**Kick-off: indoor navigation test robot**

Our robotics group needs a small differential-drive robot base for testing mapping and driving software in offices and corridors. We will build one this year, in our own workshop or with small local orders.

It must carry equipment that we already own:
- a robot controller, 143 x 146 mm
- a radio, 95 x 70 x 26 mm
- a depth camera, 90 x 25 x 25 mm
- a spinning lidar, 75 mm across and 41 mm high
- a single-board computer, 80 x 90 mm
- an inertial sensor
- two 152.4 mm competition wheels with 25.4 mm treads. Each has a 28.55 mm bore and six plain holes on a 47.6 mm circle.

Targets:
- Payload: 1.5 kg of extra sensors on top.
- Speed: 1.5 m/s, with a normal stop on the level within 1 m.
- Floors: dry and indoor, with 1:12 ramps and door sills up to 8 mm.
- Turning: on the spot between walls 600 mm apart.
- Storage: a shelf space 450 x 450 mm and 280 mm high.
- Mass: 8 kg at most without payload. One person carries it by a handle rated for a 195 N upward pull.
- Supply: 11.1 V nominal, to suit our charger, and 1.5 hours at an average of 60 W.
- Wheel travel read to 0.5 mm or finer.
- The lidar sees at least the forward 180 degrees.
- If the radio link drops, drive power goes off within 0.2 s.

Students will open it often, so the drive, batteries and electronics must be reachable with hand tools.

Aim to spend no more than 1,200 dollars on parts and materials beyond the equipment listed. Processes and suppliers are open.

The designer's answer:

**What the floor asks of each wheel**

I size the drive at the limits: 8 kg of robot plus 1.5 kg of payload. Starting up a 1:12 ramp at 1.5 m/s² takes 9.5 x (1.5 + 0.82) = 22 N. On a 76.2 mm wheel radius, shared by two wheels, that is 0.84 N m each. At 1.5 m/s the wheels turn at 188 rpm.

For strength I put the whole 93 N on one wheel and triple it for a blow, which gives 280 N.

**Two wheels on the centre line, one ball behind**

The wheels stand 310 mm apart on the axis through the middle of a round deck, so the deck turns within its own circle. Four-wheel skid steering would drag its tyres sideways in every turn and spoil the travel reading. It would also need two more wheels.

A ball castor 138 mm behind the axle carries the tail. A second ball, 93 mm ahead, would rise about 7.5 mm at the foot of a ramp. The two balls would then lift the drive wheels about 4.5 mm off the floor. I fit two skids at that place instead, 11 mm up.

With the payload lying low on the top deck, centred 60 mm ahead of the axle, I estimate the centre of mass at 23 mm behind the axle and 112 mm high. The castor then lifts at 9.81 x 23/112 = 2.0 m/s². The controller therefore ramps stops to 1.5 m/s², and the skids catch the nose at 7 degrees in anything harder.

**Folding the gearbox beside the wheel**

The motor is a 60 mm brushless type, 58 mm long, giving 0.025 N m/A after 1.8 A of idle current. At 10 A that is 0.205 N m.
- One 14-to-50 stage gives about 0.7 N m at the wheel, so a ramp start would need more than 10 A, and 1.5 m/s would use only about an eighth of the motor's speed.
- One stage with the full ratio needs a gear of about 179 teeth. At module 1.25 it is 224 mm across, larger than the wheel.
- In-line planetary units put the 60 mm motor on the wheel's axis, only 24 mm above the lower deck, so the motor would have to cut through the deck.

Two 14-to-50 spur stages give 12.76 to 1 and fold the motor back, 65 mm behind the axle and 31 mm above it. At 90% efficiency each wheel gets 2.3 N m at 10 A, and 5.2 N m at the driver's 20 A limit.

At 5.2 N m the output teeth carry 5,200/31.25 = 166 N. Over an 11 mm face that is about 35 MPa, easy for 7075 aluminium. The small pinions turn more often, so they are 42CrMo4 steel.

**An overhung wheel on a half-inch hexagon**

The wheel sits 24 mm outside its outer bearing. Under 280 N the bending moment there is 6.8 N m. The weakest section is the 10 mm clip groove between the bearings, where about 3.6 N m gives 36 MPa before any notch effect. The shaft is 7075-T6. A hexagon drives gear and hub without keys, and standard flanged bearings fit it.

A 4,096-count encoder on the shaft's inner end resolves 479/4,096 = 0.12 mm of travel. The motor's Hall sensors, at 42 steps a motor turn, would give only 0.9 mm.

The hub has 0.05 mm of play on the hexagon. Driven by its own bore, it would add about 1 mm at the tread each time the drive reverses. The slit collar grips the hexagon without play, so four M3 screws bolt the hub to it.
- The collar's own screw, at about 1,500 N, presses the flats with about 2,700 N. Their edges would lift only at 2 x 2,700 x 0.0012 = 6.5 N m.
- At 1,500 N each and a friction of 0.15, the four screws hold 4 x 1,500 x 0.15 x 0.0114 = 10 N m.

Both are above the 5.2 N m at the driver's limit.

**Metal where heat and alignment matter**

The inner gearbox plate is 7 mm 6061 aluminium. It holds the motor, two bearings and the driver, and spreads the motor's heat; printed plastic there would insulate the motor and could soften. The estimate is 15 W and a 35 K rise, still to be tested.

The outer plate and the frame between are printed PETG, lined up by two dowels and clamped by four bolts. The outer plate has 0.4 mm of play to each deck, so once the wheel is off it slides away and lays the gears open. One plate pattern serves both sides.

The output gear reaches 3.9 mm below the lower deck. A slot lets it through, and a pan shuts the slot and holds the grease.

The frame leaves the front of each gearbox open, 71 x 31 mm, enough for dust and fingers. A 3 mm printed guard shuts it, with two screws into the edge of the metal plate. That plate has no lightening window: one of 28 x 39 mm would save 20 g a side, but let a finger through to the output gear.

**Decks and handle**

The decks are 4 mm ABS, 406.4 mm across with a flat front, and weigh about 0.9 kg together. In aluminium of the same thickness they would add about 1.4 kg and use up the mass margin.

Cost and a single robot rule out moulds. Decks are routed from sheet and fittings are printed. Posts, hubs and shafts are turned from bar.

The handle's feet screw through the top deck into the gearbox frames, so lifting does not hang the robot from a sheet. With 195 N at mid-span and 227 mm between the bolt lines, the moment is 11 N m. The 17 x 14 mm grip sees about 24 MPa, against roughly 45 MPa for PETG printed lying down. Bolts run right through the posts, which are printed on their sides, so the pull does not peel their layers.

**Where the equipment sits**

The lidar stands at the front between the decks. The wheels first cut its view about 100 degrees to each side. The camera hangs above it under the top deck, and the computer sits behind it on four printed brackets. Controller, radio, regulator and inertial sensor are on top, within reach.

**Power, leads and stopping**

Two 3S2P packs of 11.1 V and 5 Ah lie between printed end frames at the rear. Together they hold 111 Wh, or 1.85 h at 60 W. Each has a 25 A fuse. A 40 A breaker is the main switch, and a small board fuses four branches.

Leads on the lower deck are tied through holes, and P-clips take the pull off the feed leads and the right driver's leads. The camera's lead is tied 14 mm above the lidar. The drivers are set to switch off after 100 ms without a radio packet.

**Building and opening it**

1. Each gearbox is built on its metal plate, then set on the lower deck.
2. Pans, skids and castor block go on from below; posts, computer, battery frames and wiring go on from above, and the lidar slides in from the front.
3. The top deck is fitted out on the bench and screwed down, followed by handle and radio.
4. Wheels slide on against a spacer and are held by a clamp collar. The collar is clamped first, then bolted to the hub.
5. The packs slide in from the rear and are lashed with wire.

Grease goes in through a screw hole behind each gearbox.

**Check against the brief**

- Owned equipment: met, all of it has a mount.
- Payload 1.5 kg: met in drive torque, 0.84 N m needed against 2.3 N m. Deck sag is to be tested.
- Speed 1.5 m/s: met. The motor's free speed corresponds to 3.3 m/s at 11.1 V.
- Stop within 1 m on the level: met at 0.75 m, from 1.5²/(2 x 1.5), if the payload lies low, with its centre no more than 60 mm ahead of the axle. Higher or further forward, the nose can dip onto the skids.
- Ramp 1:12: met for torque and skid clearance, missed for holding still. Stopping downhill can drop the nose onto the skids, because the castor lifts there at 2.0 - 0.82 = 1.2 m/s². The controller must ramp downhill stops to less than that. There is no holding brake. Unpowered it can roll away, so each side needs a spring-applied brake. No shaft end has room for one, so it must come built into the motor; its torque and the space between the two motors are still to be checked.
- Sills of 8 mm: missed from rest, and not assured with a run-up. Everything but the wheels and the ball clears 10 mm. From rest, though, the unladen castor needs about 39 N of push, and the tyres grip with about 38 N at a friction of 0.8. A run-up at 0.3 m/s is to be tested. To climb from rest it needs a larger castor ball or wheel; size and room under the packs have to be worked out.
- Turning in 600 mm: met at about 500 mm. Loose battery leads set that, standing some 45 mm outside the deck, and they can snag. A torn one could short a pack, so they must be clipped inside the deck's edge. Their route, and places for the fuse holders and the plug, have to be worked out.
- Shelf space: met, about 365 x 406 mm and 237 mm high over the network lead.
- Mass 8 kg: open. Pieces and leads add up to about 7.1 kg. That leaves about 0.9 kg for the brakes, stop button, lead clips and larger castor. Brakes and castor must be chosen to stay within it; to be weighed.
- Handle 195 N: met by calculation for the grip. The feet and their inserts are to be tested by a proof pull.
- Supply and 1.5 hours: met on paper at 11.1 V and 1.85 h.
- Travel to 0.5 mm: met in steps of 0.12 mm, also when the drive reverses, because the hub is bolted to the collar that clamps the hexagon.
- Lidar view: met at about 200 degrees. The rear is partly blocked.
- Radio loss within 0.2 s: set to 0.1 s, to be tested. A stop within easy reach is missed: there is no stop button on top, and the breaker is low at the left rear. One on top must cut the supply of both drivers and both brakes. A switch for up to 40 A, its place beside the payload and its leads have to be worked out.
- Access: met with hand tools. Plates, frame, pan and guard leave no opening to the gears that a finger can enter.
- Cost: not costed. Routed sheet, printed fittings, standard bearings and shared left and right pieces serve it.

**Next**

The model that follows has none of these changes yet.
1. Work out the stop button and the lead clips. These hold up its release.
2. Settle the motors with brakes and the castor, which hold it up too.
3. Price all parts against the 1,200 dollars before ordering.

design.py (build123d, millimetres) builds the pieces and their assembly, and ends with product, the parts list, where each made piece names the folder of its shop programs. Its other words: bodies: what moves as one, the first standing still; joins: how the copies of a body hold; joints: a tree, each at 0 in the pose drawn; couples: gears, screws, belts and cables; rolls: how it runs on the floor; cables: drawn only; order: each copy with the way it comes from, and how far; show: about six seconds of the product at work; along: threaded on before the wire is fixed; carries: the load of its use; yearly: how many are made in a year; spec: the ratings, loads, sizes and flows of such a product; drives: what moves each axis; tools: tool points with their payload. Part 1 of 3:

FILE: design.py
"""Two-wheel differential-drive base: two ABS decks, printed fittings and a two-stage spur gearbox a side.
The front is toward -x, the robot's left toward -y, and the wheel axle lies over the origin."""
import math

from build123d import *


LEFT, RIGHT = -1, 1
SIDES = (LEFT, RIGHT)
UP = (Align.CENTER, Align.CENTER, Align.MIN)
DOWN = (Align.CENTER, Align.CENTER, Align.MAX)
CUT = Mode.SUBTRACT

CLEAR = {3: 3.4, 4: 4.5, 5: 5.5}
SOCKET_HEAD = {3: (5.5, 2.5), 4: (7, 3), 5: (8.5, 4)}  # ISO 4762: head, key
SUNK_HEAD = {3: (6.72, 2), 4: (8.96, 2.5)}  # ISO 10642: head, key
NUT = {3: (5.5, 2.4, 4), 4: (7, 3.2, 5), 5: (8, 4.7, 6.2), 6: (10, 5.2, 8)}  # across flats, plain height, height with nylon ring
INSERT_L = {3: 6, 4: 6}  # heat-set inserts are drawn as melted in, at the size of their holes, without their knurl
INSERT_ROOM = 3  # hole beyond an insert
WASHER = {4: (9, 4.3, 0.8), 5: (10, 5.3, 1)}  # ISO 7089: outside, bore, thickness
WASHER_T = WASHER[4][2]

# Decks
DECK_D, DECK_T, DECK_FLAT = 406.4, 4, 152.4
LOW_Z, DECK_GAP = 52, 103.5  # upper face of the lower deck; clear gap
UNDER_Z = LOW_Z + DECK_GAP
TOP_Z = UNDER_Z + DECK_T
BELLY_Z = LOW_Z - DECK_T
BAY_HALF, BAY_Y, BAY_FLARE_Y, BAY_FLARE = 76.2, 135, 179, 28  # wheel cut-out; its mouth flares at that angle to the x axis
ROUTER_R = 3.5  # inside corners
GEAR_SLOT = (54, 16, 120)  # length, width, y
CABLE_WAY = (40, 40, 72, 70)  # length, width, x, y; mostly under the controller
SPARE_HOLES = [(x, s * y) for s in SIDES for x, y in ((-126, 45), (-126, 101), (-51, 101), (-25, 183), (75, 141.5), (75, 166), (91, 148), (91, 166))] + [(139, -135), (-13, 158)]

# Wheel: 6 inch competition wheel with the 47.6 mm bolt circle and 28.55 mm bore
WHEEL_D, TREAD_W, WHEEL_Y = 152.4, 25.4, 155
AXLE_Z = WHEEL_D / 2
TREAD_BLOCKS, TREAD_DEPTH, TREAD_GROOVE = 32, 2.2, 6.2
RIM_D, RIM_T, WEB_T, RIB_T = 130, 2.5, 3, 2.6
NAVE_W, NAVE_D, NAVE_BOSS, NAVE_BORE, NAVE_SEAT, NAVE_WAY = 38, 44, 10, 28.55, 6.35, 25
BOLT_CIRCLE, SPOKES = 47.6, 6
NAVE_CORE, HUB_SCREW_L, HUB_SCREW_PITCH = 4.2, 20, 1.8  # plain moulded holes, in which the hub screws form their thread
WINDOW = (32, 55, 5.5, 4.5)  # from radius, to radius, margin to the ribs, corner
WHEEL_TURN = 41  # angle of the first rib above the rearward horizontal

# Hub and collar on the half-inch hexagon shaft
HEX, HEX_BORE = 12.7, 12.75  # stock bar; broach
HUB_DISC, HUB_LOBE, HUB_BLEND, HUB_T, HUB_PILOT, HUB_PILOT_L, HUB_BOSS_L = 52, 9.6, 3.5, 3, 28.5, 6, 1.5
HUB_Y = WHEEL_Y + NAVE_W / 2
COLLAR_D, COLLAR_W, COLLAR_SLIT, COLLAR_RELIEF, COLLAR_SCREW_X, COLLAR_SEAT, COLLAR_BORE = 32.5, 9.5, 0.8, 11.5, -11.5, 4, 6
COLLAR_Y = HUB_Y + HUB_T + HUB_BOSS_L
COLLAR_BOLTS = [(a * 3.5, b * 10.8) for a in SIDES for b in SIDES]  # they bolt the hub to the collar, which grips the hexagon without play
SPACER_D, SPACER_BORE = 18.5, 15
EDGE = 0.5  # lead-in chamfer

# Gears: two stages of 14 to 50
MODULE, PINION_Z, GEAR_Z, SHIFT, BACKLASH, PRESSURE = 1.25, 14, 50, 0.3, 0.08, 20
STAGE = GEAR_Z / PINION_Z
CENTRES = MODULE * (PINION_Z + GEAR_Z) / 2
GEAR_OD, PINION_OD = MODULE * (GEAR_Z + 2 - 2 * SHIFT), MODULE * (PINION_Z + 2 + 2 * SHIFT)
GEAR_W, GEAR_BOSS_D, GEAR_BOSS_L = 11, 18, 1
GEAR_HOLES, GEAR_HOLE_D, GEAR_HOLE_R = 6, 14, 18.5  # lightening holes
CLUSTER_ANGLE = 51
CLUSTER = (CENTRES * math.cos(math.radians(CLUSTER_ANGLE)), CENTRES * math.sin(math.radians(CLUSTER_ANGLE)))
MOTOR = (CLUSTER[0] + CENTRES, CLUSTER[1])  # level with the cluster shaft

# Gearbox: plates are drawn about the wheel's axis, x rearward and y upward
PLATE_X, PLATE_Y = (-44, 86.5), (LOW_Z - AXLE_Z, UNDER_Z - AXLE_Z)
MOTOR_Y, MOTOR_PLATE_T, UPRIGHT_Y, UPRIGHT_T = 89.95, 7, 128.4, 6.4  # the cluster's bearing ends inside the motor plate, clear of motor and driver
MOTOR_PLATE_Y = (-21, 67.9)  # faced from aluminium flat bar 3 1/2 x 5/16 inch, the motor's heat sink
HOUSING_Y = MOTOR_Y + MOTOR_PLATE_T
HOUSING_D = UPRIGHT_Y - HOUSING_Y
UPRIGHT_PLAY = 0.4  # to each deck, so that it slides off its dowels and lays the gears open
PILLARS = [(PLATE_X[0], -19, 56, PLATE_Y[1]), (71, PLATE_X[1], 56, PLATE_Y[1]), (38, PLATE_X[1], PLATE_Y[0], -9), (74, PLATE_X[1], PLATE_Y[0], 13)]
HOUSING_ROOF, HOUSING_BACK = 3, 7  # walls above and behind the gears
HOUSING_POCKETS = [(-42, -31.5, 68, 77, 2), (58.5, 73.5, -22, -11, 13)]  # in two pillars: x, x, y, y, floor
SILL_H, SILL_W, SILL_FOOT = 9, 13, 13  # along the lower deck, beside the output gear; the foot runs across ahead of it
UPRIGHT_BOLTS, UPRIGHT_BOLT_L = [(-36, 62), (79, 62), (79, -15), (44, -15)], 45  # through the housing into the motor plate
UPRIGHT_WASHERS = (2, 1, 1, 1)  # the second keeps the front bolt's tip clear of the driver
DOWELS, DOWEL_D, DOWEL_L, DOWEL_IN = [(79, 8), (-25, 61)], 4, 40, 4.5  # ISO 2338; they line the upright's seats up with the motor plate's
DOWEL_TIGHT, DOWEL_SLIP = 3.99, 4.02  # reamed: in the motor plate; in housing and upright
SPARE_D = 4
GEAR_PLANE_Y = GEAR_SLOT[2]
SILL_Y = 103.5
SKID_SCREWS, COVER_SCREWS, YOKE_SCREWS = [(-26, SILL_Y), (10, SILL_Y)], [(-37.5, GEAR_PLANE_Y), (53, GEAR_PLANE_Y)], [(53, SILL_Y), (70, SILL_Y)]  # x, y
SILL_SCREWS = SKID_SCREWS + COVER_SCREWS + YOKE_SCREWS
COVER_T, COVER_FLOOR, COVER_WALL, COVER_EAR = 7, 2, 2, 10  # shuts the slot under the output gear and keeps its grease
GUARD_T, GUARD_W, GUARD_Y, GUARD_SCREW_YS, GUARD_THREAD = 3, UPRIGHT_Y - MOTOR_Y + 3, (-21, 64), (8, 45), 8  # shuts the gearbox's front; its screws enter the motor plate's edge
HEX_BEARING = (28.575, 31.1, 7.9, 19)  # FR8 with hexagon bore: outside, flange, width, inner ring
ROUND_BEARING = (22.225, 24.6, 7.1, 13)  # FR6
FLANGE_T, JOURNAL_D, SEAT_GRIP = 1.6, 9.525, 0.08  # the flanges lie toward the gears, so that the shafts shut the bearings in
PLATE_GRIP = 0.01  # N7 seats in the motor plate
END_PLAY = 0.5  # outlasts the two printed faces between which the shafts run
INNER_FACE, OUTER_FACE = HOUSING_Y + FLANGE_T, UPRIGHT_Y - FLANGE_T  # the bearings' faces toward the gears
SHOULDER_D, JOURNAL_GRIP = 12, 0.01  # m5 journals
SHAFT_Y, SHAFT_HEX_Y, SHAFT_END_Y = MOTOR_Y + 1, 110, 187.6
SHAFT_L = SHAFT_END_Y - SHAFT_Y
CLUSTER_GEAR_Y = INNER_FACE + END_PLAY + GEAR_BOSS_L + GEAR_W  # outer face
OUTPUT_GEAR_Y = OUTER_FACE - END_PLAY - GEAR_BOSS_L - GEAR_W  # inner face
CLIP_GROOVE, CLIP_D, CLIP_T, CLIP_SLOT = 10, 20, 1.2, 1.25  # DIN 6799 10
MAGNET_D, MAGNET_L, MAGNET_SEAT = 6, 3, 6.05  # magnetised across its diameter
STUB_D, STUB_L = 9, 8  # the aluminium shaft's end holds the magnet over 5 mm clear of the steel bearing: 55 to 90 mT at the encoder's chip
ENCODER_Y = MOTOR_Y - STUB_L
CLUSTER_HEX_L, CLUSTER_TEETH_L, CLUSTER_JOURNAL_L = CLUSTER_GEAR_Y - SHAFT_Y, 14.3, 7
CLUSTER_SHOULDER = OUTER_FACE - SHAFT_Y
SPACER_L = HUB_Y - HUB_PILOT_L - UPRIGHT_Y - UPRIGHT_T

# Motor with the CIM face: 19.05 mm pilot, screws 50.8 mm apart, 8 mm keyed shaft
MOTOR_D, MOTOR_L, MOTOR_PILOT, MOTOR_PILOT_L, MOTOR_PITCH, MOTOR_THREAD = 60, 58, 19.05, 3.5, 50.8, 8
MOTOR_SHAFT_D, MOTOR_SHOULDER, MOTOR_SHAFT_L, MOTOR_SEAT = 8, 4.2, 24, 19.1  # bored with the bearing seats
MOTOR_SCREWS = [(MOTOR[0], MOTOR[1] + s * MOTOR_PITCH / 2) for s in SIDES]
PINION_HUB_D, PINION_HUB_L, PINION_W, PINION_BORE = 14, 5, 12, 8.02
PINION_END = MOTOR_SHOULDER + PINION_HUB_L + PINION_W
KEY_B, KEY_L, KEY_SUNK, KEYWAY_TO = 2, 10, 1.2, 5  # DIN 6885 A 2 x 2 x 10
KEY_AT = PINION_END - PINION_W / 2 - 1
RING_GROOVE, RING_T, RING_SLOT = 7.6, 0.8, 0.9  # DIN 471 8 x 0.8
DRIVER, DRIVER_AT, DRIVER_PITCH = (70, 35, 25), (-9, 53), 50.8
DRIVER_SCREWS = [(DRIVER_AT[0] + s * DRIVER_PITCH / 2, DRIVER_AT[1]) for s in SIDES]
ENCODER, ENCODER_EAR_T, ENCODER_PITCH = (24, 24, 8), 3, 34
ENCODER_SCREWS = [(s * ENCODER_PITCH / 2, 0) for s in SIDES]

# Handle
HANDLE_X, HANDLE_Y = 25, 113.5
FOOT, FOOT_STEP, FOOT_ARCH = (126, 41.5, 6), (88, 12), (96, 2.4)
FOOT_SCREWS = [(a * 51, b * 7.5) for a in SIDES for b in SIDES]
POST = (44.5, 17, 49)
BAR_H, BAR_RIDGE, BAR_LAND, BAR_W, BAR_ROUND, BAR_GUSSET = 14, 4, 2.8, 17, 5, 3
BAR_SCREW_X, BAR_FLOOR, BAR_BORE, BAR_NUT_Z = 13.5, 4, 8, 10
FOOT_HOLES = [(HANDLE_X + x, s * HANDLE_Y + y) for s in SIDES for x, y in FOOT_SCREWS]
BAR_HOLES = [(HANDLE_X + a * BAR_SCREW_X, s * HANDLE_Y) for s in SIDES for a in SIDES]

# Controller on its rails
RIO, RIO_X, RIO_CORNER, RIO_SEAM = (143, 146, 22.5), 100.5, 8, 11
RAIL, RAIL_PITCH, RAIL_SCREW_Y, RIO_SCREW_Y, RIO_THREAD = (18, 182, 6.2), 126, 80, 62, 6  # metal inserts under the controller
RAIL_XS = [RIO_X + s * RAIL_PITCH / 2 for s in SIDES]
RAIL_HOLES = [(x, s * RAIL_SCREW_Y) for x in RAIL_XS for s in SIDES]
RIO_Z = TOP_Z + RAIL[2]
RIO_TOWERS = [(45, 69, -33, 30, 28), (45, 69, -33, -11, 31), (46, 69, 14, 30, 30)]
RIO_SOCKETS = [(-52, 22, -68, -59), (-52, 22, 59, 68), (-66, -58, -31, -1), (-66, -58, 1, 32), (-65, -58, 47, 56), (-33, -24, -26, 26),
               (24, 32, 59, 68), (36, 44, 57, 68), (47, 67, -48, -39)]  # PWM, digital, analogue, relay, lamp, expansion, serial, I2C, SPI
RIO_USB = [(50.5, 55.5, -9, 4, 28), (58.5, 63.5, -9, 4, 28), (55, 65, 17, 28, 30)]
RIO_PLUGS = [(46, 55, 58, 67, 24), (49, 60, 36, 45, 30), (61, 68, 36, 45, 24)]  # CAN and supply terminals
RIO_BUSHES, RIO_BUSH = [(52.5, 9.5, 8), (61.5, 9.5, 8), (38.5, 24, 2)], (4, 2.5, 4)  # x, y and height of the boss; outside, bore, length
RIO_TIE_SLOTS = [((53, RIO[1] / 2), (12, 3, 3)), ((62, RIO[1] / 2), (2, 3, 7)), ((RIO[0] / 2, 59), (3, 2, 7))]  # place, size
RIO_LAMPS, RIO_BUTTONS, RIO_JACK = (25.5, 32.5, 38, 43.5, 50.5, 56), [(-63, -44), (-63, -54)], (58, -22)
JACK, JACK_DEPTH, JACK_LATCH = (11.8, 8.2), 10, 0.6  # RJ45 socket
USB_A, USB_C, USB_DEPTH, BARREL_D, PLUG_GRIP = (12, 4.5), (8.3, 2.5, 6.5), 8, 5.5, 0.03

# Radio on a hook-and-loop pad, and the regulator
RADIO, RADIO_AT, RADIO_CORNER, RADIO_TAPER, RADIO_WALL = (95, 70, 26), (-94, 98), 13, 4, 2
RADIO_PAD = (55, 40, 5.5)
RADIO_Z = TOP_Z + RADIO_PAD[2]
RADIO_PORTS, RADIO_PORT_Z = (5.5, -9, -22.5), 14  # two network sockets and the supply
RADIO_SEAM = 21.5
VENT_ROWS, VENT_PITCH, VENT_H, VENT_Z, VENT_RIB = 4, 3.6, 1.8, 5, 1.6
VRM, VRM_AT, VRM_EAR_T = (55, 51, 16), (122, 101), 10
VRM_CORNERS = [(a * 22, b * 20.5) for a in (1, -1) for b in (1, -1)]
VRM_SCREWS = [(x, y) for x, y in VRM_CORNERS if x * y > 0]
VRM_HOLES = [(VRM_AT[0] + x, VRM_AT[1] + y) for x, y in VRM_SCREWS]
VRM_STRIP, VRM_STRIP_Y, VRM_POLE = (29, 5, 3), 17, 3.5

# Inertial sensor in its holder
HOLDER_X = -72
HOLDER_BASE, HOLDER_WINGS, HOLDER_FRAME = (72, 71, 5), (41, 91, 10), (47, 50, 12)
HOLDER_POCKET, HOLDER_FLOOR, HOLDER_NOTCH = 38, 6, 18
HOLDER_SCREWS = [(a * 30.5, b * 29) for a in SIDES for b in SIDES]
HOLDER_HOLES = [(HOLDER_X + x, y) for x, y in HOLDER_SCREWS if x * y > 0]
PCB_T, IMU_SIZE, IMU_PITCH, IMU_Z, IMU_HOLE, IMU_BOSS = 1.6, 36, 28.5, 9, 3.2, 8
IMU_SCREWS = [(s * IMU_PITCH / 2, -s * IMU_PITCH / 2) for s in SIDES]
IMU_WIRE_X, IMU_WIRE_PITCH = 15, 3
IMU_WIRE_YS = [(k - 2.5) * IMU_WIRE_PITCH for k in range(6)]  # CAN in, CAN out, supply
LINK, LINK_Y, LINK_PILOT = (26, 14), 36, (2.5, 9)
LINK_PILOTS, LINK_RECESS = [(a * 9, b * 3) for a in SIDES for b in SIDES], (12, 5.5, 0.6)
LINK_SCREWS = [(x, y) for x, y in LINK_PILOTS if x * y > 0]
PIN_PITCH, PINS, PIN_HOLE, PIN_ROOM, LINK_PLUG_H = 2.54, 4, 1, (2, 2.6), 13
LINK_PINS = [((k - (PINS - 1) / 2) * PIN_PITCH, 0) for k in range(PINS)]

# Depth camera and lidar
CAMERA, CAMERA_X, CAMERA_Z, CAMERA_PITCH, CAMERA_THREAD = (90, 25, 25), -144, 136.5, 45, 4  # two M3 holes at the back
CAMERA_FACE, CAMERA_LENSES = (83, 18, 1.5), [(-33, 7), (-12, 9), (17, 7), (32, 6)]
BRACKET_X, BRACKET_W, BRACKET_T, BRACKET_DROP, BRACKET_SCREW = -151, 105, 5, 28, (-144.5, 45)
BRACKET_WINDOW = (13, 28, 36)  # above the camera: from and to behind its front edge, half width
BRACKET_HOLES = [(BRACKET_SCREW[0], s * BRACKET_SCREW[1]) for s in SIDES]
LUG_YS, BRACKET_LUG, BRACKET_EYE = (-22, 22), (12, 44), (3.5, 2, 3)  # lugs behind the camera for its lead: width, drop; the tie's slot: width, height, bar
LIDAR_X, LIDAR_D, LIDAR_BASE_H, LIDAR_H, LIDAR_GAP, LIDAR_CROWN, LIDAR_SPIGOT = -111, 75, 18, 41, 0.8, 7, (30, 10)
LIDAR_SCREWS = [(a * 20, b * 20) for a in SIDES for b in SIDES]
ADAPTER, ADAPTER_AT = (24, 44, 14), (-74, -90)
TIE_AT, TIE_LOOP, TIE_STRAP, TIE_TAIL, TIE_TURN = (-119, -75), 8, (2.5, 1), 62, 196
LEAD_TIE_LOOP, LEAD_TIES = (9, 3.6), [(40, 20, 0), (-40, 20, 0), (40, -20, 0), (-25, -74, 0), (-5, -6, 0)]  # x, y, the leads' heading
TIE_HOLES = [(x + s * (loop + TIE_STRAP[1]) / 2 * math.cos(math.radians(turn)), y + s * (loop + TIE_STRAP[1]) / 2 * math.sin(math.radians(turn)))
             for x, y, turn, loop in [(*TIE_AT, TIE_TURN, TIE_LOOP), *[(x, y, heading + 90, LEAD_TIE_LOOP[0]) for x, y, heading in LEAD_TIES]] for s in SIDES]
USB_LEAD_D, POST_TIE_Z = 4, 128

# Deck posts, and the vision computer on four brackets
DECK_POST_D, DECK_POST_AT, DECK_POST_THREAD, DECK_POST_PILOT = 10, (-30.5, 52.5), 9, 12
STAND, STAND_Y, STAND_WALL, STAND_ARM, STAND_FOOT_Y = (12, 29, 44), 62, 10, 9, 43
COMPUTER, COMPUTER_X, COMPUTER_SCREW_Y, STAND_XS = (80, 90), -23, 39, (-58, 0)
COMPUTER_Z = LOW_Z + STAND[2]
COMPUTER_SCREWS = [(x - COMPUTER_X, s * COMPUTER_SCREW_Y) for s in SIDES for x in STAND_XS]
COMPUTER_PORT_Y, COMPUTER_PORT_Z, COMPUTER_USB_ZS = 20, 9, (5, 13.5)  # all ports face rearward, away from the lidar
STAND_CLIP_Z = 19.5  # the screw on the front bracket holds the right driver's leads
STAND_FEET = [(x, STAND_FOOT_Y) for x in STAND_XS]

# Rear frames with two battery packs
REAR_X, REAR_Y, REAR_H = (100, 179), (43, 66), 60
PACK, PACK_CELLS, PACK_PITCH, PACK_PLAY = (70, 111, 20), 6, 30, 0.3
PACK_X = REAR_X[1] + 1 - PACK[0] / 2
PACK_ZS = [LOW_Z + REAR_H / 2 + s * PACK_PITCH / 2 for s in SIDES]
REAR_SLIT, REAR_BOLT_XS, REAR_BOLT_Y = (16, 6), (112, 150), 61
REAR_WALL, REAR_CORE = 2.4, (62, 4.6)  # the front wall and the shelf between the packs are hollow from the inside: length, height
LASH_PITCH, LASH_D, LASH_OUT = 24.5, 1.5, 10
LASH_EYE = LASH_D + 0.4  # a nut on each post clamps the wire's eye on a washer, and locks the post
LASH_POSTS = [(-REAR_BOLT_Y, LASH_PITCH), (REAR_BOLT_Y, 0), (-REAR_BOLT_Y, -LASH_PITCH)]
P_CLIP_D, P_CLIP_W, P_CLIP_T, P_CLIP_BEND, P_CLIP_HOLE, P_CLIP_REACH, P_CLIP_END = 10, 10, 1.2, 1, 4.4, 13, 18
P_CLIP_X, P_CLIP_LEGS = 126, 2 * P_CLIP_T + 0.2  # takes the pull off the power board's feed leads

# Breaker, power board, converter and loose fittings
BREAKER, BREAKER_AT, BREAKER_BODY = (74, 48, 10), (136, -97), (-32, 16, 36)
BREAKER_STUDS, BREAKER_EARS, STUD_BASE, STUD_L = [(28, -14), (28, 14)], [(-28, -29), (9, -29)], 13, 13
BREAKER_HOLES = [(BREAKER_AT[0] + x, BREAKER_AT[1] + y) for x, y in BREAKER_EARS]
BREAKER_LEVER = (-20, 2, 4, 24, 28)  # from x, to x, how far it stands out, from z, to z
LUG_TURNS, LUG_T, LUG_NECK, LUG_L, LUG_D, LUG_BORE = (242, -65), 1, 13, 21, 9, 5
POWER, POWER_AT, POWER_LIFT = (60, 50), (130, 97), 5
POWER_SCREWS = [(a * 26, y) for a in SIDES for y in (-20, 6)]
POWER_HOLES = [(POWER_AT[0] + x, POWER_AT[1] + y) for x, y in POWER_SCREWS]
BRANCH_XS, BRANCH_Y, TERMINAL_PITCH = [(k - 1.5) * 11.5 for k in range(4)], 19, 5.08
FEED_PADS, FEED_HOLE = [(0, -17), (15, -17)], 4.4
CONVERTER_HOLES, CONVERTER, CONVERTER_EAR_T = [(98, -135), (139, -76)], (50, 30, 15), 3
CONVERTER_PITCH = math.dist(*CONVERTER_HOLES)
POLE, POLE_AT, POLE_TURN = (41, 8, 8), (153, -150, 98), -20
FUSE_L, FUSE_PLACES = 34, [((186, 83, 72), (0, 0, -90)), ((190, 103, 94), (0, 0, 33))]

# Press-in ball castor 30, in a printed block whose arms carry its load to both gearboxes. Only the ball reaches below 10 mm
CASTOR_X, CASTOR_BALL, CASTOR_CUP, CASTOR_UP, CASTOR_OUT = 138, 30, 45, 23, 13.8
CASTOR_RIM, CASTOR_T, CASTOR_LIP, CASTOR_ROOM, CASTOR_PCD = 55, 2.8, 3.6, 0.8, 30
CASTOR_BLOCK_H, CASTOR_PUSH = BELLY_Z - CASTOR_OUT, 18  # a worn castor is pushed out through that hole
CASTOR_SCREWS = [(CASTOR_PCD / 2 * math.cos(math.radians(a)), CASTOR_PCD / 2 * math.sin(math.radians(a))) for a in (60, 180, 300)]
BLOCK_HOLES = [(CASTOR_X + x, y) for x, y in CASTOR_SCREWS]
ARM_W, ARM_H, ARM_PAD_X = 13, 18, (YOKE_SCREWS[0][0], 80)

# A skid under each gearbox catches the nose after 7 degrees in a hard stop, and clears a 10 mm sill and the foot of a 1:12 ramp
SKID_X, SKID_R, SKID_CLEAR, SKID_W, SKID_HOLE = -93, 14, 11, 12, 16
SKID_HEEL, SKID_TAIL = (-44, 21), (17, 12)  # x, depth
BELLY_SEAT, BELLY_BORE = 10, 8  # under the heads of the screws of skids and castor block; their counterbore

TOP_HOLES = {CLEAR[4]: [*SPARE_HOLES, *FOOT_HOLES, *RAIL_HOLES, *HOLDER_HOLES, *BRACKET_HOLES, *CONVERTER_HOLES, *[(DECK_POST_AT[0], s * DECK_POST_AT[1]) for s in SIDES]],
             CLEAR[3]: VRM_HOLES}
LOW_HOLES = {CLEAR[4]: [*[(x, s * y) for s in SIDES for x, y in [*SILL_SCREWS, *STAND_FEET, DECK_POST_AT]], *[(x, s * REAR_BOLT_Y) for s in SIDES for x in REAR_BOLT_XS], *BREAKER_HOLES, *BLOCK_HOLES],
             CLEAR[3]: [*[(LIDAR_X + x, y) for x, y in LIDAR_SCREWS], *POWER_HOLES, *TIE_HOLES]}


# ---------------------------------------------------------------- shared features

def block(x0, x1, y0, y1, z0, z1, mode=Mode.ADD):
    """A box between its faces, in the part that is being built."""
    add(Solid.make_box(x1 - x0, y1 - y0, z1 - z0, Plane((x0, y0, z0))), mode=mode)


def bore(d, depth, at, along, mode=CUT):
    """A round hole from a point along a direction, in the part that is being built."""
    add(Solid.make_cylinder(d / 2, depth, Plane(at, z_dir=along)), mode=mode)


def insert_hole(m, at, along):
    bore(m + 1, INSERT_L[m] + INSERT_ROOM, at, along)


def lead_in(d, at, along, size=EDGE):
    """A 45 degree chamfer or countersink on the mouth of a hole."""
    add(Solid.make_cone(d / 2 + size, d / 2, size, Plane(at, z_dir=along)), mode=CUT)


def countersink(m, at, along):
    lead_in(CLEAR[m], at, along, (SUNK_HEAD[m][0] - CLEAR[m]) / 2)


def hexagon(flats):
    with BuildSketch() as outline:
        RegularPolygon(flats / 2, 6, major_radius=False)
    return outline.sketch


def gear_outline(teeth, shift):
    """Involute teeth, the first one along +x."""
    alpha, pitch = math.radians(PRESSURE), MODULE * teeth / 2
    base, tip, root = pitch * math.cos(alpha), pitch + MODULE * (1 + shift), pitch - MODULE * (1.25 - shift)
    involute = lambda a: math.tan(a) - a
    thickness = MODULE * (math.pi / 2 + 2 * shift * math.tan(alpha)) - BACKLASH
    half = lambda r: thickness / (2 * pitch) + involute(alpha) - involute(math.acos(min(base / r, 1)))
    polar = lambda r, a: Vector(r * math.cos(a), r * math.sin(a))
    start = max(base, root + 0.3 * MODULE)
    radii = [start + (tip - start) * k / 3 for k in range(4)]
    foot, step, edges = half(start) + 0.2 * MODULE / root, 2 * math.pi / teeth, []
    for a in (k * step for k in range(teeth)):
        flanks = [[polar(root, a + way * foot), *(polar(r, a + way * half(r)) for r in radii)] for way in (-1, 1)]
        edges += [Edge.make_spline(flanks[0]), Edge.make_three_point_arc(flanks[0][-1], polar(tip, a), flanks[1][-1]),
                  Edge.make_spline(flanks[1][::-1]), Edge.make_three_point_arc(flanks[1][0], polar(root, a + step / 2), polar(root, a + step - foot))]
    return Face(Wire(edges))


def meshed(turn, teeth, toward, mate_teeth):
    """The angle of a gear that lies in direction 'toward' from one standing at 'turn'."""
    return toward + 180 + 180 / mate_teeth - (turn - toward) * teeth / mate_teeth


CLUSTER_TURN = meshed(WHEEL_TURN, GEAR_Z, CLUSTER_ANGLE, PINION_Z)
MOTOR_TURN = meshed(CLUSTER_TURN, GEAR_Z, 0, PINION_Z)


# ---------------------------------------------------------------- decks

def deck_outline():
    with BuildSketch() as outline:
        Circle(DECK_D / 2)
        with Locations((-DECK_FLAT, 0)):
            Rectangle(DECK_D, DECK_D, align=(Align.MAX, Align.CENTER), mode=CUT)
    return outline.sketch


def make_top_deck():
    with BuildPart() as deck:
        with BuildSketch():
            add(deck_outline())
            with Locations(CABLE_WAY[2:]):
                RectangleRounded(*CABLE_WAY[:2], 2 * ROUTER_R, mode=CUT)
            for d, places in TOP_HOLES.items():
                with Locations(*places):
                    Circle(d / 2, mode=CUT)
        extrude(amount=DECK_T)
    return deck.part


def make_lower_deck():
    reach = DECK_D / 2 - BAY_FLARE_Y
    mouth = BAY_HALF + reach / math.tan(math.radians(BAY_FLARE))
    with BuildSketch() as bay:
        Polygon((BAY_HALF, BAY_Y), (BAY_HALF, BAY_FLARE_Y), (mouth, DECK_D / 2), (-mouth, DECK_D / 2), (-BAY_HALF, BAY_FLARE_Y), (-BAY_HALF, BAY_Y), align=None)
        fillet(bay.vertices().group_by(Axis.Y)[0], ROUTER_R)
        with Locations((0, GEAR_SLOT[2])):
            RectangleRounded(*GEAR_SLOT[:2], ROUTER_R)
    with BuildPart() as deck:
        with BuildSketch():
            add(deck_outline())
            with PolarLocations(0, 2):
                add(bay.sketch, mode=CUT)
            for d, places in LOW_HOLES.items():
                with Locations(*places):
                    Circle(d / 2, mode=CUT)
        extrude(amount=DECK_T)
    return deck.part


# ---------------------------------------------------------------- gearbox

def bearing_seat(bearing, at, along, depth):
    bore(bearing[0] - SEAT_GRIP, depth, at, along)
    lead_in(bearing[0] - SEAT_GRIP, at, along, 0.4)


def dowel_holes(d, depth):
    for place in DOWELS:
        bore(d, depth, (*place, 0), (0, 0, 1))
        lead_in(d, (*place, 0), (0, 0, 1), 0.3)
        lead_in(d, (*place, depth), (0, 0, -1), 0.3)


def make_upright():
    with BuildPart() as plate:
        block(*PLATE_X, PLATE_Y[0] + UPRIGHT_PLAY, PLATE_Y[1] - UPRIGHT_PLAY, 0, UPRIGHT_T)
        for bearing, centre in ((HEX_BEARING, (0, 0)), (ROUND_BEARING, CLUSTER)):
            bearing_seat(bearing, (*centre, 0), (0, 0, 1), UPRIGHT_T)
            lead_in(bearing[0] - SEAT_GRIP, (*centre, UPRIGHT_T), (0, 0, -1), 0.4)  # one plate serves both sides
        with Locations(*UPRIGHT_BOLTS):
            Hole(CLEAR[5] / 2)
        with Locations(MOTOR):
            Hole(SPARE_D / 2)
        dowel_holes(DOWEL_SLIP, UPRIGHT_T)
    return plate.part


MOTOR_PLATE_SEATS = [(0, 0, ROUND_BEARING[0] - PLATE_GRIP), (*CLUSTER, HEX_BEARING[0] - PLATE_GRIP), (*MOTOR, MOTOR_SEAT)]
MOTOR_PLATE_THREADS = {5: UPRIGHT_BOLTS, 4: DRIVER_SCREWS, 3: ENCODER_SCREWS}


def make_motor_plate():
    """Carries the motor, its driver and the inner bearings, and spreads the motor's heat. One plate serves both sides."""
    with BuildPart() as plate:
        block(*PLATE_X, *MOTOR_PLATE_Y, 0, MOTOR_PLATE_T)
        for y in GUARD_SCREW_YS:
            bore(3, GUARD_THREAD, (PLATE_X[0], y, MOTOR_PLATE_T / 2), (1, 0, 0))
        for x, y, d in MOTOR_PLATE_SEATS:
            bore(d, MOTOR_PLATE_T, (x, y, 0), (0, 0, 1))
            lead_in(d, (x, y, 0), (0, 0, 1), 0.3)
            lead_in(d, (x, y, MOTOR_PLATE_T), (0, 0, -1), 0.3)
        for d, places in {CLEAR[5]: MOTOR_SCREWS, **MOTOR_PLATE_THREADS}.items():
            with Locations(*places):
                Hole(d / 2)
        dowel_holes(DOWEL_TIGHT, MOTOR_PLATE_T)
    return plate.part


def make_left_housing():
    """Frame between motor plate and upright, shut above and behind; its pillars carry the handle and the decks."""
    sill = PLATE_Y[0] + SILL_H
    with BuildPart() as housing:
        for pillar in PILLARS:
            block(*pillar, 0, HOUSING_D)
        block(*PLATE_X, MOTOR_PLATE_Y[1] - HOUSING_ROOF, MOTOR_PLATE_Y[1], 0, HOUSING_D)
        block(PLATE_X[1] - HOUSING_BACK, PLATE_X[1], *PLATE_Y, 0, HOUSING_D)
        block(*PLATE_X, PLATE_Y[0], sill, 0, SILL_W)
        block(PLATE_X[0], PLATE_X[0] + SILL_FOOT, PLATE_Y[0], sill, 0, HOUSING_D)
        for pocket in HOUSING_POCKETS:
            block(*pocket, HOUSING_D, CUT)
        with Locations(*UPRIGHT_BOLTS):
            Hole(CLEAR[5] / 2)
        dowel_holes(DOWEL_SLIP, HOUSING_D)
        for x, y in FOOT_SCREWS:
            insert_hole(4, (HANDLE_X + x, PLATE_Y[1], HANDLE_Y + y - HOUSING_Y), (0, -1, 0))
        for x, y in SILL_SCREWS:
            bore(5, INSERT_L[4] + 1.5, (x, PLATE_Y[0], y - HOUSING_Y), (0, 1, 0))
        bore(5, PLATE_X[1] - PILLARS[-1][0], (PLATE_X[1], 0, GEAR_PLANE_Y - HOUSING_Y), (-1, 0, 0))  # the gears are greased through this insert
    return housing.part


def make_right_housing():
    with BuildPart() as housing:
        add(make_left_housing())
        mirror(about=Plane.XZ, mode=Mode.REPLACE)
    return housing.part


def make_gear_cover():
    """Pan under the output gear; z = 0 meets the deck."""
    (front, _), (rear, _) = COVER_SCREWS
    with BuildPart() as cover:
        with BuildSketch():
            RectangleRounded(GEAR_SLOT[0] + 2 * COVER_WALL, GEAR_SLOT[1] + 2 * COVER_WALL, ROUTER_R + COVER_WALL)
            with Locations(((front + rear) / 2, 0)):
                SlotCenterToCenter(rear - front, COVER_EAR)
            with Locations((front, 0), (rear, 0)):
                Circle(CLEAR[4] / 2, mode=CUT)
        extrude(amount=-COVER_T)
        with BuildSketch():
            RectangleRounded(*GEAR_SLOT[:2], ROUTER_R)
        extrude(amount=COVER_FLOOR - COVER_T, mode=CUT)
    return cover.part


def make_gear_guard():
    """x runs outward from the motor plate's inner face, y upward from the wheel's axis. Turned over, it serves the other side."""
    with BuildPart() as guard:
        block(0, GUARD_W, *GUARD_Y, -GUARD_T / 2, GUARD_T / 2)
        for y in GUARD_SCREW_YS:
            bore(CLEAR[3], GUARD_T, (MOTOR_PLATE_T / 2, y, -GUARD_T / 2), (0, 0, 1))
    return guard.part


def make_gear():
    with BuildPart() as gear:
        extrude(gear_outline(GEAR_Z, -SHIFT), amount=GEAR_W, dir=(0, 0, 1))
        Cylinder(GEAR_BOSS_D / 2, GEAR_W + GEAR_BOSS_L, align=UP)  # bears on the bearing's inner ring only
        extrude(hexagon(HEX_BORE), amount=GEAR_W + GEAR_BOSS_L, mode=CUT)
        with PolarLocations(GEAR_HOLE_R, GEAR_HOLES, 30):
            Hole(GEAR_HOLE_D / 2)
    return gear.part


def make_motor_pinion():
    with BuildPart() as pinion:
        extrude(gear_outline(PINION_Z, SHIFT).moved(Pos(Z=PINION_HUB_L)), amount=PINION_W, dir=(0, 0, 1))
        Cylinder(PINION_HUB_D / 2, PINION_HUB_L, align=UP)
        Hole(PINION_BORE / 2)
        lead_in(PINION_BORE, (0, 0, 0), (0, 0, 1), 0.3)
        block(0, KEYWAY_TO, -KEY_B / 2, KEY_B / 2, 0, PINION_HUB_L + PINION_W, CUT)
    return pinion.part


def make_cluster_shaft():
    """Hexagon for the inner bearing and the large gear, then the second pinion, cut on the shaft, and a journal."""
    with BuildPart() as shaft:
        extrude(hexagon(HEX), amount=CLUSTER_HEX_L)
        Cone(HEX / 2, HEX / 2 + CLUSTER_HEX_L, CLUSTER_HEX_L, align=UP, mode=Mode.INTERSECT)
        extrude(gear_outline(PINION_Z, SHIFT).moved(Pos(Z=CLUSTER_HEX_L)), amount=CLUSTER_TEETH_L, dir=(0, 0, 1))
        bore(SHOULDER_D, CLUSTER_SHOULDER - CLUSTER_HEX_L, (0, 0, CLUSTER_HEX_L), (0, 0, 1), Mode.ADD)
        bore(JOURNAL_D + JOURNAL_GRIP, CLUSTER_JOURNAL_L, (0, 0, CLUSTER_SHOULDER), (0, 0, 1), Mode.ADD)
        chamfer(shaft.edges().group_by(Axis.Z)[-1], EDGE)
    return shaft.part


def make_wheel_shaft():
    groove = OUTPUT_GEAR_Y - SHAFT_Y
    with BuildPart() as shaft:
        Cylinder((JOURNAL_D + JOURNAL_GRIP) / 2, INNER_FACE - SHAFT_Y, align=UP)
        chamfer(shaft.edges().group_by(Axis.Z)[0], 0.25)
        bore(SHOULDER_D, SHAFT_HEX_Y - INNER_FACE, (0, 0, INNER_FACE - SHAFT_Y), (0, 0, 1), Mode.ADD)
        extrude(hexagon(HEX).moved(Pos(Z=SHAFT_HEX_Y - SHAFT_Y)), amount=SHAFT_END_Y - SHAFT_HEX_Y)
        Cone(HEX / 2 + SHAFT_L, HEX / 2, SHAFT_L, align=UP, mode=Mode.INTERSECT)
        with BuildSketch(Plane.XY.offset(groove)):
            Circle(CLIP_D / 2)
            Circle(CLIP_GROOVE / 2, mode=CUT)
        extrude(amount=-CLIP_SLOT, mode=CUT)
        Cylinder(STUB_D / 2, STUB_L, align=DOWN)
        chamfer(shaft.edges().group_by(Axis.Z)[0], 0.3)
        bore(MAGNET_SEAT, MAGNET_L, (0, 0, -STUB_L), (0, 0, 1))  # the encoder's magnet
    return shaft.part


def make_spacer():
    with BuildPart() as spacer:
        Cylinder(SPACER_D / 2, SPACER_L, align=UP)
        chamfer(spacer.edges().filter_by(GeomType.CIRCLE), 0.3)
        Hole(SPACER_BORE / 2)
    return spacer.part


def make_hub():
    with BuildPart() as hub:
        with BuildSketch() as flange:
            Circle(HUB_DISC / 2)
            with PolarLocations(BOLT_CIRCLE / 2, SPOKES):
                Circle(HUB_LOBE / 2)
            fillet([v for v in flange.vertices() if abs(Vector(v).length - HUB_DISC / 2) < 0.01], HUB_BLEND)
        extrude(amount=HUB_T)
        bore(HUB_PILOT, HUB_PILOT_L + HUB_T + HUB_BOSS_L, (0, 0, -HUB_PILOT_L), (0, 0, 1), Mode.ADD)
        chamfer(hub.edges().group_by(Axis.Z)[0], EDGE)
        with PolarLocations(BOLT_CIRCLE / 2, SPOKES):
            Hole(CLEAR[5] / 2)
        extrude(hexagon(HEX_BORE), amount=HUB_PILOT_L, both=True, mode=CUT)
        for x, y in COLLAR_BOLTS:
            bore(3, HUB_PILOT_L + HUB_T + HUB_BOSS_L, (x, y, -HUB_PILOT_L), (0, 0, 1))
    return hub.part


def make_collar():
    with BuildPart() as collar:
        Cylinder(COLLAR_D / 2, COLLAR_W, align=UP)
        chamfer(collar.edges().filter_by(GeomType.CIRCLE), EDGE)
        extrude(hexagon(HEX_BORE), amount=COLLAR_W, mode=CUT)
        block(-COLLAR_D, COLLAR_RELIEF, -COLLAR_SLIT / 2, COLLAR_SLIT / 2, 0, COLLAR_W, CUT)
        for d, start, way in ((COLLAR_BORE, COLLAR_SEAT, 1), (CLEAR[3], 0, 1), (3, 0, -1)):
            bore(d, COLLAR_D / 2, (COLLAR_SCREW_X, start, COLLAR_W / 2), (0, way, 0))
        for x, y in COLLAR_BOLTS:
            bore(CLEAR[3], COLLAR_W, (x, y, 0), (0, 0, 1))
    return collar.part


# ---------------------------------------------------------------- printed fittings

def make_handle_foot():
    with BuildPart() as foot:
        Box(*FOOT, align=UP)
        Box(FOOT_STEP[0], FOOT[1], FOOT_STEP[1], align=UP)
        Box(*POST, align=UP)
        with BuildSketch(Plane.XZ):
            with BuildLine():
                arch = ThreePointArc((-FOOT_ARCH[0] / 2, 0), (0, FOOT_ARCH[1]), (FOOT_ARCH[0] / 2, 0))
                Line(arch @ 1, arch @ 0)
            make_face()
        extrude(amount=FOOT[1], both=True, mode=CUT)
        posts = [(s * BAR_SCREW_X, 0) for s in SIDES]
        with Locations(*FOOT_SCREWS, *posts):
            Hole(CLEAR[4] / 2)
        with BuildSketch():  # nuts of the bolts that run through the post
            with Locations(*posts):
                add(hexagon(NUT[4][0] + 0.3))
        extrude(amount=BAR_NUT_Z, mode=CUT)
    return foot.part


def make_handle_bar():
    """A rounded grip between two roof-shaped caps; x runs along the grip."""
    inner, outer = HANDLE_Y - POST[1] / 2, HANDLE_Y + POST[1] / 2
    with BuildPart() as bar:
        with BuildSketch(Plane.YZ):
            Polygon((0, 0), (POST[0] / 2, 0), (POST[0] / 2, BAR_LAND), (BAR_RIDGE / 2, BAR_H), (0, BAR_H), align=None)
            mirror(about=Plane.YZ)
        extrude(amount=outer, both=True)
        with BuildSketch() as waist:
            with GridLocations(0, BAR_W + POST[0], 1, 2):
                Rectangle(2 * inner, POST[0])
            chamfer(waist.vertices(), BAR_GUSSET)
            Rectangle(2 * (inner - BAR_GUSSET), POST[0])
        extrude(amount=BAR_H, mode=CUT)
        with BuildSketch(Plane.YZ):  # its rounds meet the flat underside at 45 degrees, to print without support
            with Locations((0, BAR_H)):
                RectangleRounded(BAR_W, BAR_H + 0.3 * BAR_ROUND, BAR_ROUND, align=(Align.CENTER, Align.MAX))
            Rectangle(POST[0], BAR_H, align=(Align.CENTER, Align.MAX), mode=CUT)
        extrude(amount=inner, both=True)
        with Locations((0, 0, BAR_H)):
            with GridLocations(2 * HANDLE_Y, 2 * BAR_SCREW_X, 2, 2):
                CounterBoreHole(CLEAR[4] / 2, BAR_BORE / 2, BAR_H - BAR_FLOOR)
    return bar.part


def make_rail():
    with BuildPart() as rail:
        Box(*RAIL, align=UP)
        with GridLocations(0, 2 * RAIL_SCREW_Y, 1, 2):
            Hole(CLEAR[4] / 2)
        for s in SIDES:  # the controller is screwed on from below
            bore(CLEAR[3], RAIL[2], (0, s * RIO_SCREW_Y, 0), (0, 0, 1))
            countersink(3, (0, s * RIO_SCREW_Y, 0), (0, 0, 1))
    return rail.part


def make_sensor_holder():
    top, wing = HOLDER_FRAME[2], HOLDER_WINGS[2]
    with BuildPart() as holder:
        for size in (HOLDER_BASE, HOLDER_WINGS, HOLDER_FRAME):
            Box(*size, align=UP)
        block(-HOLDER_POCKET / 2, HOLDER_POCKET / 2, -HOLDER_POCKET / 2, HOLDER_POCKET / 2, HOLDER_FLOOR, top, CUT)
        block(0, HOLDER_FRAME[0], -HOLDER_NOTCH / 2, HOLDER_NOTCH / 2, HOLDER_FLOOR, top, CUT)
        with BuildSketch():
            with GridLocations(HOLDER_POCKET - IMU_BOSS, HOLDER_POCKET - IMU_BOSS, 2, 2):
                Rectangle(IMU_BOSS + 1, IMU_BOSS + 1)
        extrude(amount=IMU_Z)
        for place in IMU_SCREWS:
            insert_hole(3, (*place, IMU_Z), (0, 0, -1))
        with Locations(*[(x, y, HOLDER_BASE[2]) for x, y in HOLDER_SCREWS]):
            CounterSinkHole(CLEAR[4] / 2, SUNK_HEAD[4][0] / 2, counter_sink_angle=90)
        with Locations(*[(0, s * LINK_Y, wing) for s in SIDES]):  # either wing takes the link board
            Box(*LINK_RECESS, align=DOWN, mode=CUT)
            with Locations(*LINK_PINS):
                Hole(PIN_ROOM[0] / 2, PIN_ROOM[1])
            with Locations(*LINK_PILOTS):
                Hole(LINK_PILOT[0] / 2, LINK_PILOT[1])
    return holder.part


def make_camera_bracket():
    back = CAMERA_X + CAMERA[2] - BRACKET_X
    with BuildPart() as bracket:
        with BuildSketch(Plane.YZ.offset(back)) as wall:
            Rectangle(BRACKET_W, BRACKET_DROP, align=(Align.CENTER, Align.MAX))
            fillet(wall.vertices().group_by(Axis.Y)[0], 2 * BRACKET_T)
        extrude(amount=BRACKET_T)
        with BuildSketch(Plane.YZ.offset(back)):
            with Locations(*[(y, 0) for y in LUG_YS]):
                Rectangle(*BRACKET_LUG, align=(Align.CENTER, Align.MAX))
            with Locations(*[(y, BRACKET_EYE[2] - BRACKET_LUG[1]) for y in LUG_YS]):
                Rectangle(*BRACKET_EYE[:2], align=(Align.CENTER, Align.MIN), mode=CUT)
        extrude(amount=BRACKET_T)
        block(0, back, -BRACKET_W / 2, BRACKET_W / 2, -BRACKET_T, 0)
        block(*BRACKET_WINDOW[:2], -BRACKET_WINDOW[2], BRACKET_WINDOW[2], -BRACKET_T, 0, CUT)
        for x, y in BRACKET_HOLES:
            bore(CLEAR[4], BRACKET_T, (x - BRACKET_X, y, 0), (0, 0, -1))
        for s in SIDES:
            bore(CLEAR[3], BRACKET_T, (back, s * CAMERA_PITCH / 2, CAMERA_Z - UNDER_Z), (1, 0, 0))
    return bracket.part


def make_computer_bracket():
    """y runs inward from its outer face."""
    length, reach, height = STAND
    with BuildPart() as bracket:
        with BuildSketch(Plane.YZ):
            Rectangle(reach, height, align=Align.MIN)
            with Locations((STAND_WALL, STAND_ARM)):
                RectangleRounded(reach, height - 2 * STAND_ARM, 3, align=Align.MIN, mode=CUT)
        extrude(amount=length / 2, both=True)
        insert_hole(4, (0, STAND_Y - STAND_FOOT_Y, 0), (0, 0, 1))
        insert_hole(3, (0, STAND_Y - COMPUTER_SCREW_Y, height), (0, 0, -1))
        insert_hole(4, (length / 2, STAND_WALL / 2, STAND_CLIP_Z), (-1, 0, 0))
    return bracket.part


def make_deck_post():
    with BuildPart() as post:
        Cylinder(DECK_POST_D / 2, DECK_GAP, align=UP)
        chamfer(post.edges().filter_by(GeomType.CIRCLE), EDGE)
        for z, way in ((0, 1), (DECK_GAP, -1)):
            bore(4, DECK_POST_THREAD, (0, 0, z), (0, 0, way))
            bore(3.3, DECK_POST_PILOT, (0, 0, z), (0, 0, way))
    return post.part


def make_rear_frame():
    """End cap of the two packs: a pocket for each, and a slit for its leads. Turned over, it serves the other side."""
    with BuildPart() as frame:
        block(*REAR_X, *REAR_Y, -REAR_H / 2, REAR_H / 2)
        for z in (-PACK_PITCH / 2, PACK_PITCH / 2):
            with BuildSketch(Plane.YZ.offset(PACK_X - PACK[0] / 2)):
                with Locations((0, z)):
                    RectangleRounded(PACK[1] + 2 * PACK_PLAY, PACK[2] + 2 * PACK_PLAY, 6)
            extrude(amount=PACK[0], mode=CUT)
            block(REAR_X[1] - REAR_SLIT[0], REAR_X[1], *REAR_Y, z - REAR_SLIT[1] / 2, z + REAR_SLIT[1] / 2, CUT)
        front = REAR_X[0] + REAR_WALL
        block(front, PACK_X - PACK[0] / 2 - REAR_WALL, REAR_Y[0], REAR_Y[1] - REAR_WALL, REAR_WALL - REAR_H / 2, REAR_H / 2 - REAR_WALL, CUT)
        block(front, front + REAR_CORE[0], REAR_Y[0], PACK[1] / 2 + PACK_PLAY, -REAR_CORE[1] / 2, REAR_CORE[1] / 2, CUT)
        with Locations(*[(x, REAR_BOLT_Y) for x in REAR_BOLT_XS]):
            Hole(CLEAR[4] / 2)
        for z in (-LASH_PITCH, 0, LASH_PITCH):
            insert_hole(4, (REAR_X[1], REAR_BOLT_Y, z), (-1, 0, 0))
        insert_hole(4, (P_CLIP_X + P_CLIP_REACH, REAR_BOLT_Y, REAR_H / 2), (0, 0, -1))
    return frame.part


def make_castor_block():
    """A boss for the castor's cup and an arm to each gearbox; x runs across the robot, y forward, and z = 0 meets the deck."""
    front, rear = (CASTOR_X - x for x in ARM_PAD_X)
    knee = CASTOR_X - YOKE_SCREWS[1][0]
    with BuildPart() as yoke:
        with BuildSketch():
            SlotCenterPoint((SILL_Y / 2, knee / 2), (SILL_Y, knee), ARM_W)
            SlotCenterPoint((SILL_Y, (front + rear) / 2), (SILL_Y, front), ARM_W)
            mirror(about=Plane.YZ)
        extrude(amount=-ARM_H)
        Cylinder(CASTOR_RIM / 2, CASTOR_BLOCK_H, align=DOWN)
        bore(CASTOR_CUP - SEAT_GRIP, CASTOR_UP + CASTOR_ROOM, (0, 0, -CASTOR_BLOCK_H), (0, 0, 1))
        lead_in(CASTOR_CUP - SEAT_GRIP, (0, 0, -CASTOR_BLOCK_H), (0, 0, 1), 0.8)
        bore(CASTOR_PUSH, CASTOR_BLOCK_H, (0, 0, 0), (0, 0, -1))
        for x, y in CASTOR_SCREWS:
            insert_hole(4, (y, -x, 0), (0, 0, -1))
        for at in [(s * y, CASTOR_X - x) for s in SIDES for x, y in YOKE_SCREWS]:
            bore(CLEAR[4], ARM_H, (*at, 0), (0, 0, -1))
            bore(BELLY_BORE, ARM_H, (*at, -BELLY_SEAT), (0, 0, -1))
    return yoke.part


def make_skid():
    """A runner with a round toe; z = 0 meets the deck."""
    toe = SKID_CLEAR + SKID_R - BELLY_Z
    with BuildPart() as skid:
        with BuildSketch(Plane.XZ):
            with BuildLine():
                nose = Line((SKID_X - SKID_R, 0), (SKID_X - SKID_R, toe))
                sole = CenterArc((SKID_X, toe), SKID_R, 180, 110)
                Polyline(sole @ 1, (SKID_HEEL[0], -SKID_HEEL[1]), (SKID_TAIL[0], -SKID_TAIL[1]), (SKID_TAIL[0], 0), nose @ 0)
            make_face()
            with Locations((SKID_X + 2, toe + 4)):
                Circle(SKID_HOLE / 2, mode=CUT)
        extrude(amount=SKID_W / 2, both=True)
        for x, _ in SKID_SCREWS:
            bore(CLEAR[4], BELLY_SEAT, (x, 0, 0), (0, 0, -1))
            bore(BELLY_BORE, SKID_HEEL[1], (x, 0, -BELLY_SEAT), (0, 0, -1))
    return skid.part


# ---------------------------------------------------------------- circuit boards

def bare_board(size, screws, pins=(), pin_hole=PIN_HOLE):
    with BuildPart() as board:
        Box(*size, PCB_T, align=UP)
        with Locations(*screws):
            Hole(IMU_HOLE / 2)
        for pin in pins:
            bore(pin_hole, PCB_T, (*pin, 0), (0, 0, 1))
    return board.part


def make_sensor_board():
    return bare_board((IMU_SIZE, IMU_SIZE), IMU_SCREWS)


def make_link_board():
    return bare_board(LINK, LINK_SCREWS, LINK_PINS)


def make_power_board():
    return bare_board(POWER, POWER_SCREWS, FEED_PADS, FEED_HOLE)

# ---------------------------------------------------------------- bought: drive

def make_wheel_body():
    r0, r1, margin, corner = WINDOW
    slope = math.tan(math.pi / SPOKES)
    half = lambda r: r * slope - margin / math.cos(math.pi / SPOKES)
    with BuildPart() as wheel:
        with BuildSketch():
            Circle(RIM_D / 2)
            Circle(RIM_D / 2 - RIM_T, mode=CUT)
        extrude(amount=TREAD_W / 2, both=True)
        with BuildSketch() as window:
            Polygon((r0, -half(r0) / 2), (r1, -half(r1) * 0.8), (r1, half(r1) * 0.8), (r0, half(r0) / 2), align=None)
            fillet(window.vertices(), corner)
        pane = window.sketch_local
        with BuildSketch():
            Circle(RIM_D / 2 - RIM_T / 2)
            with PolarLocations(0, SPOKES, 180 / SPOKES):
                add(pane, mode=CUT)
        extrude(amount=WEB_T / 2, both=True)
        with BuildPart(mode=Mode.PRIVATE) as rib:
            with BuildSketch(Plane.XZ):
                Polygon(*[(r, s * w / 2) for s, (r, w) in zip((-1, -1, 1, 1), ((BOLT_CIRCLE / 2, NAVE_W - 6), (RIM_D / 2 - 1, TREAD_W - 2), (RIM_D / 2 - 1, TREAD_W - 2), (BOLT_CIRCLE / 2, NAVE_W - 6)))], align=None)
            extrude(amount=RIB_T / 2, both=True)
        with PolarLocations(0, SPOKES):
            add(rib.part)
        Cylinder(NAVE_D / 2, NAVE_W)
        with PolarLocations(BOLT_CIRCLE / 2, SPOKES):
            Cylinder(NAVE_BOSS / 2, NAVE_W)
            Hole(NAVE_CORE / 2)
        Hole(NAVE_WAY / 2)
        for s in SIDES:
            bore(NAVE_BORE, NAVE_SEAT, (0, 0, s * NAVE_W / 2), (0, 0, -s))
    return wheel.part


def make_tyre():
    with BuildPart() as tyre:
        for row in SIDES:  # two rows of blocks, half a pitch apart
            with BuildSketch():
                Circle(WHEEL_D / 2)
                Circle(RIM_D / 2, mode=CUT)
                with PolarLocations(WHEEL_D / 2, TREAD_BLOCKS, row * 90 / TREAD_BLOCKS):
                    Rectangle(2 * TREAD_DEPTH, TREAD_GROOVE, mode=CUT)
            extrude(amount=row * TREAD_W / 2)
    return tyre.part


def make_outer_ring(bearing):
    """z = 0 is the flange's seat."""
    outside, flange, width, inner = bearing
    with BuildPart() as ring:
        Cylinder(outside / 2, width - FLANGE_T, align=DOWN)
        chamfer(ring.edges().group_by(Axis.Z)[0], 0.3)
        Cylinder(flange / 2, FLANGE_T, align=UP)
        Hole(inner / 2 + 0.05)
        for z, way in ((FLANGE_T, -1), (FLANGE_T - width, 1)):  # the shields lie below the faces
            bore(outside - 3.5, 0.5, (0, 0, z), (0, 0, way))
    return ring.part


def make_inner_ring(bearing):
    width, inner = bearing[2:]
    with BuildPart() as ring:
        bore(inner, width, (0, 0, FLANGE_T), (0, 0, -1), Mode.ADD)
        if bearing is HEX_BEARING:
            extrude(hexagon(HEX_BORE), amount=width, both=True, mode=CUT)
        else:
            Hole(JOURNAL_D / 2)
    return ring.part


def make_stator():
    with BuildPart() as case:
        Cylinder(MOTOR_D / 2, MOTOR_L, align=DOWN)
        chamfer(case.edges().group_by(Axis.Z)[0], 3)
        Cylinder(MOTOR_PILOT / 2, MOTOR_PILOT_L, align=UP)
        bore(SHOULDER_D + 0.1, MOTOR_L - 4, (0, 0, MOTOR_PILOT_L), (0, 0, -1))
        bore(MOTOR_D - 8, MOTOR_L - 22, (0, 0, -12), (0, 0, -1))
        for s in SIDES:
            bore(5, MOTOR_THREAD, (0, s * MOTOR_PITCH / 2, 0), (0, 0, -1))
    return case.part


def make_rotor():
    with BuildPart() as rotor:
        Cylinder(MOTOR_SHAFT_D / 2, MOTOR_SHAFT_L, align=UP)
        chamfer(rotor.edges().group_by(Axis.Z)[-1], EDGE)
        bore(SHOULDER_D, MOTOR_L - 4, (0, 0, MOTOR_SHOULDER), (0, 0, -1), Mode.ADD)
        bore(MOTOR_D - 10, MOTOR_L - 23, (0, 0, -12.5), (0, 0, -1), Mode.ADD)
        with BuildSketch(Plane.XY.offset(PINION_END)):
            Circle(MOTOR_SHAFT_D)
            Circle(RING_GROOVE / 2, mode=CUT)
        extrude(amount=RING_SLOT, mode=CUT)
        with BuildSketch(Plane.YZ.offset(MOTOR_SHAFT_D / 2 - KEY_SUNK)):
            with Locations((0, KEY_AT)):
                SlotOverall(KEY_L, KEY_B, rotation=90)
        extrude(amount=KEY_B, mode=CUT)
    return rotor.part


def make_key():
    with BuildPart() as key:
        with BuildSketch():
            SlotOverall(KEY_L, KEY_B)
        extrude(amount=KEY_B)
    return key.part


def make_circlip():
    with BuildPart() as ring:
        with BuildSketch():
            with Locations((0, 0.3)):
                Circle(RING_GROOVE / 2 + 1.2)
            with Locations((0, -4.6)):
                RectangleRounded(6.6, 4.4, 1)
            Circle(RING_GROOVE / 2, mode=CUT)
            Rectangle(1.8, RING_GROOVE, align=(Align.CENTER, Align.MAX), mode=CUT)
            with Locations((-2.1, -5.4), (2.1, -5.4)):
                Circle(0.6, mode=CUT)
        extrude(amount=RING_T)
    return ring.part


def make_e_clip():
    with BuildPart() as clip:
        with BuildSketch():
            Circle(CLIP_D / 2)
            Circle(CLIP_GROOVE / 2, mode=CUT)
            Rectangle(CLIP_D, 0.83 * CLIP_GROOVE, align=(Align.MIN, Align.CENTER), mode=CUT)
        extrude(amount=CLIP_T)
    return clip.part


def make_magnet():
    with BuildPart() as magnet:
        Cylinder(MAGNET_D / 2, MAGNET_L, align=UP)
    return magnet.part


def make_encoder():
    with BuildPart() as encoder:
        with BuildSketch():
            SlotCenterToCenter(ENCODER_PITCH, 9)
        extrude(amount=ENCODER_EAR_T)
        with BuildSketch():
            RectangleRounded(*ENCODER[:2], 3)
        extrude(amount=ENCODER[2])
        with Locations(*ENCODER_SCREWS):
            Hole(CLEAR[3] / 2)
    return encoder.part


def make_driver():
    with BuildPart() as driver:
        with BuildSketch():
            RectangleRounded(*DRIVER[:2], 4)
        extrude(amount=DRIVER[2])
        with Locations((0, 0, DRIVER[2])):
            with GridLocations(0, 5, 1, 6):  # cooling ribs
                Box(38, 2.5, 4, align=DOWN, mode=CUT)
            with GridLocations(DRIVER_PITCH, 0, 2, 1):
                CounterBoreHole(CLEAR[4] / 2, 4, 6)
    return driver.part
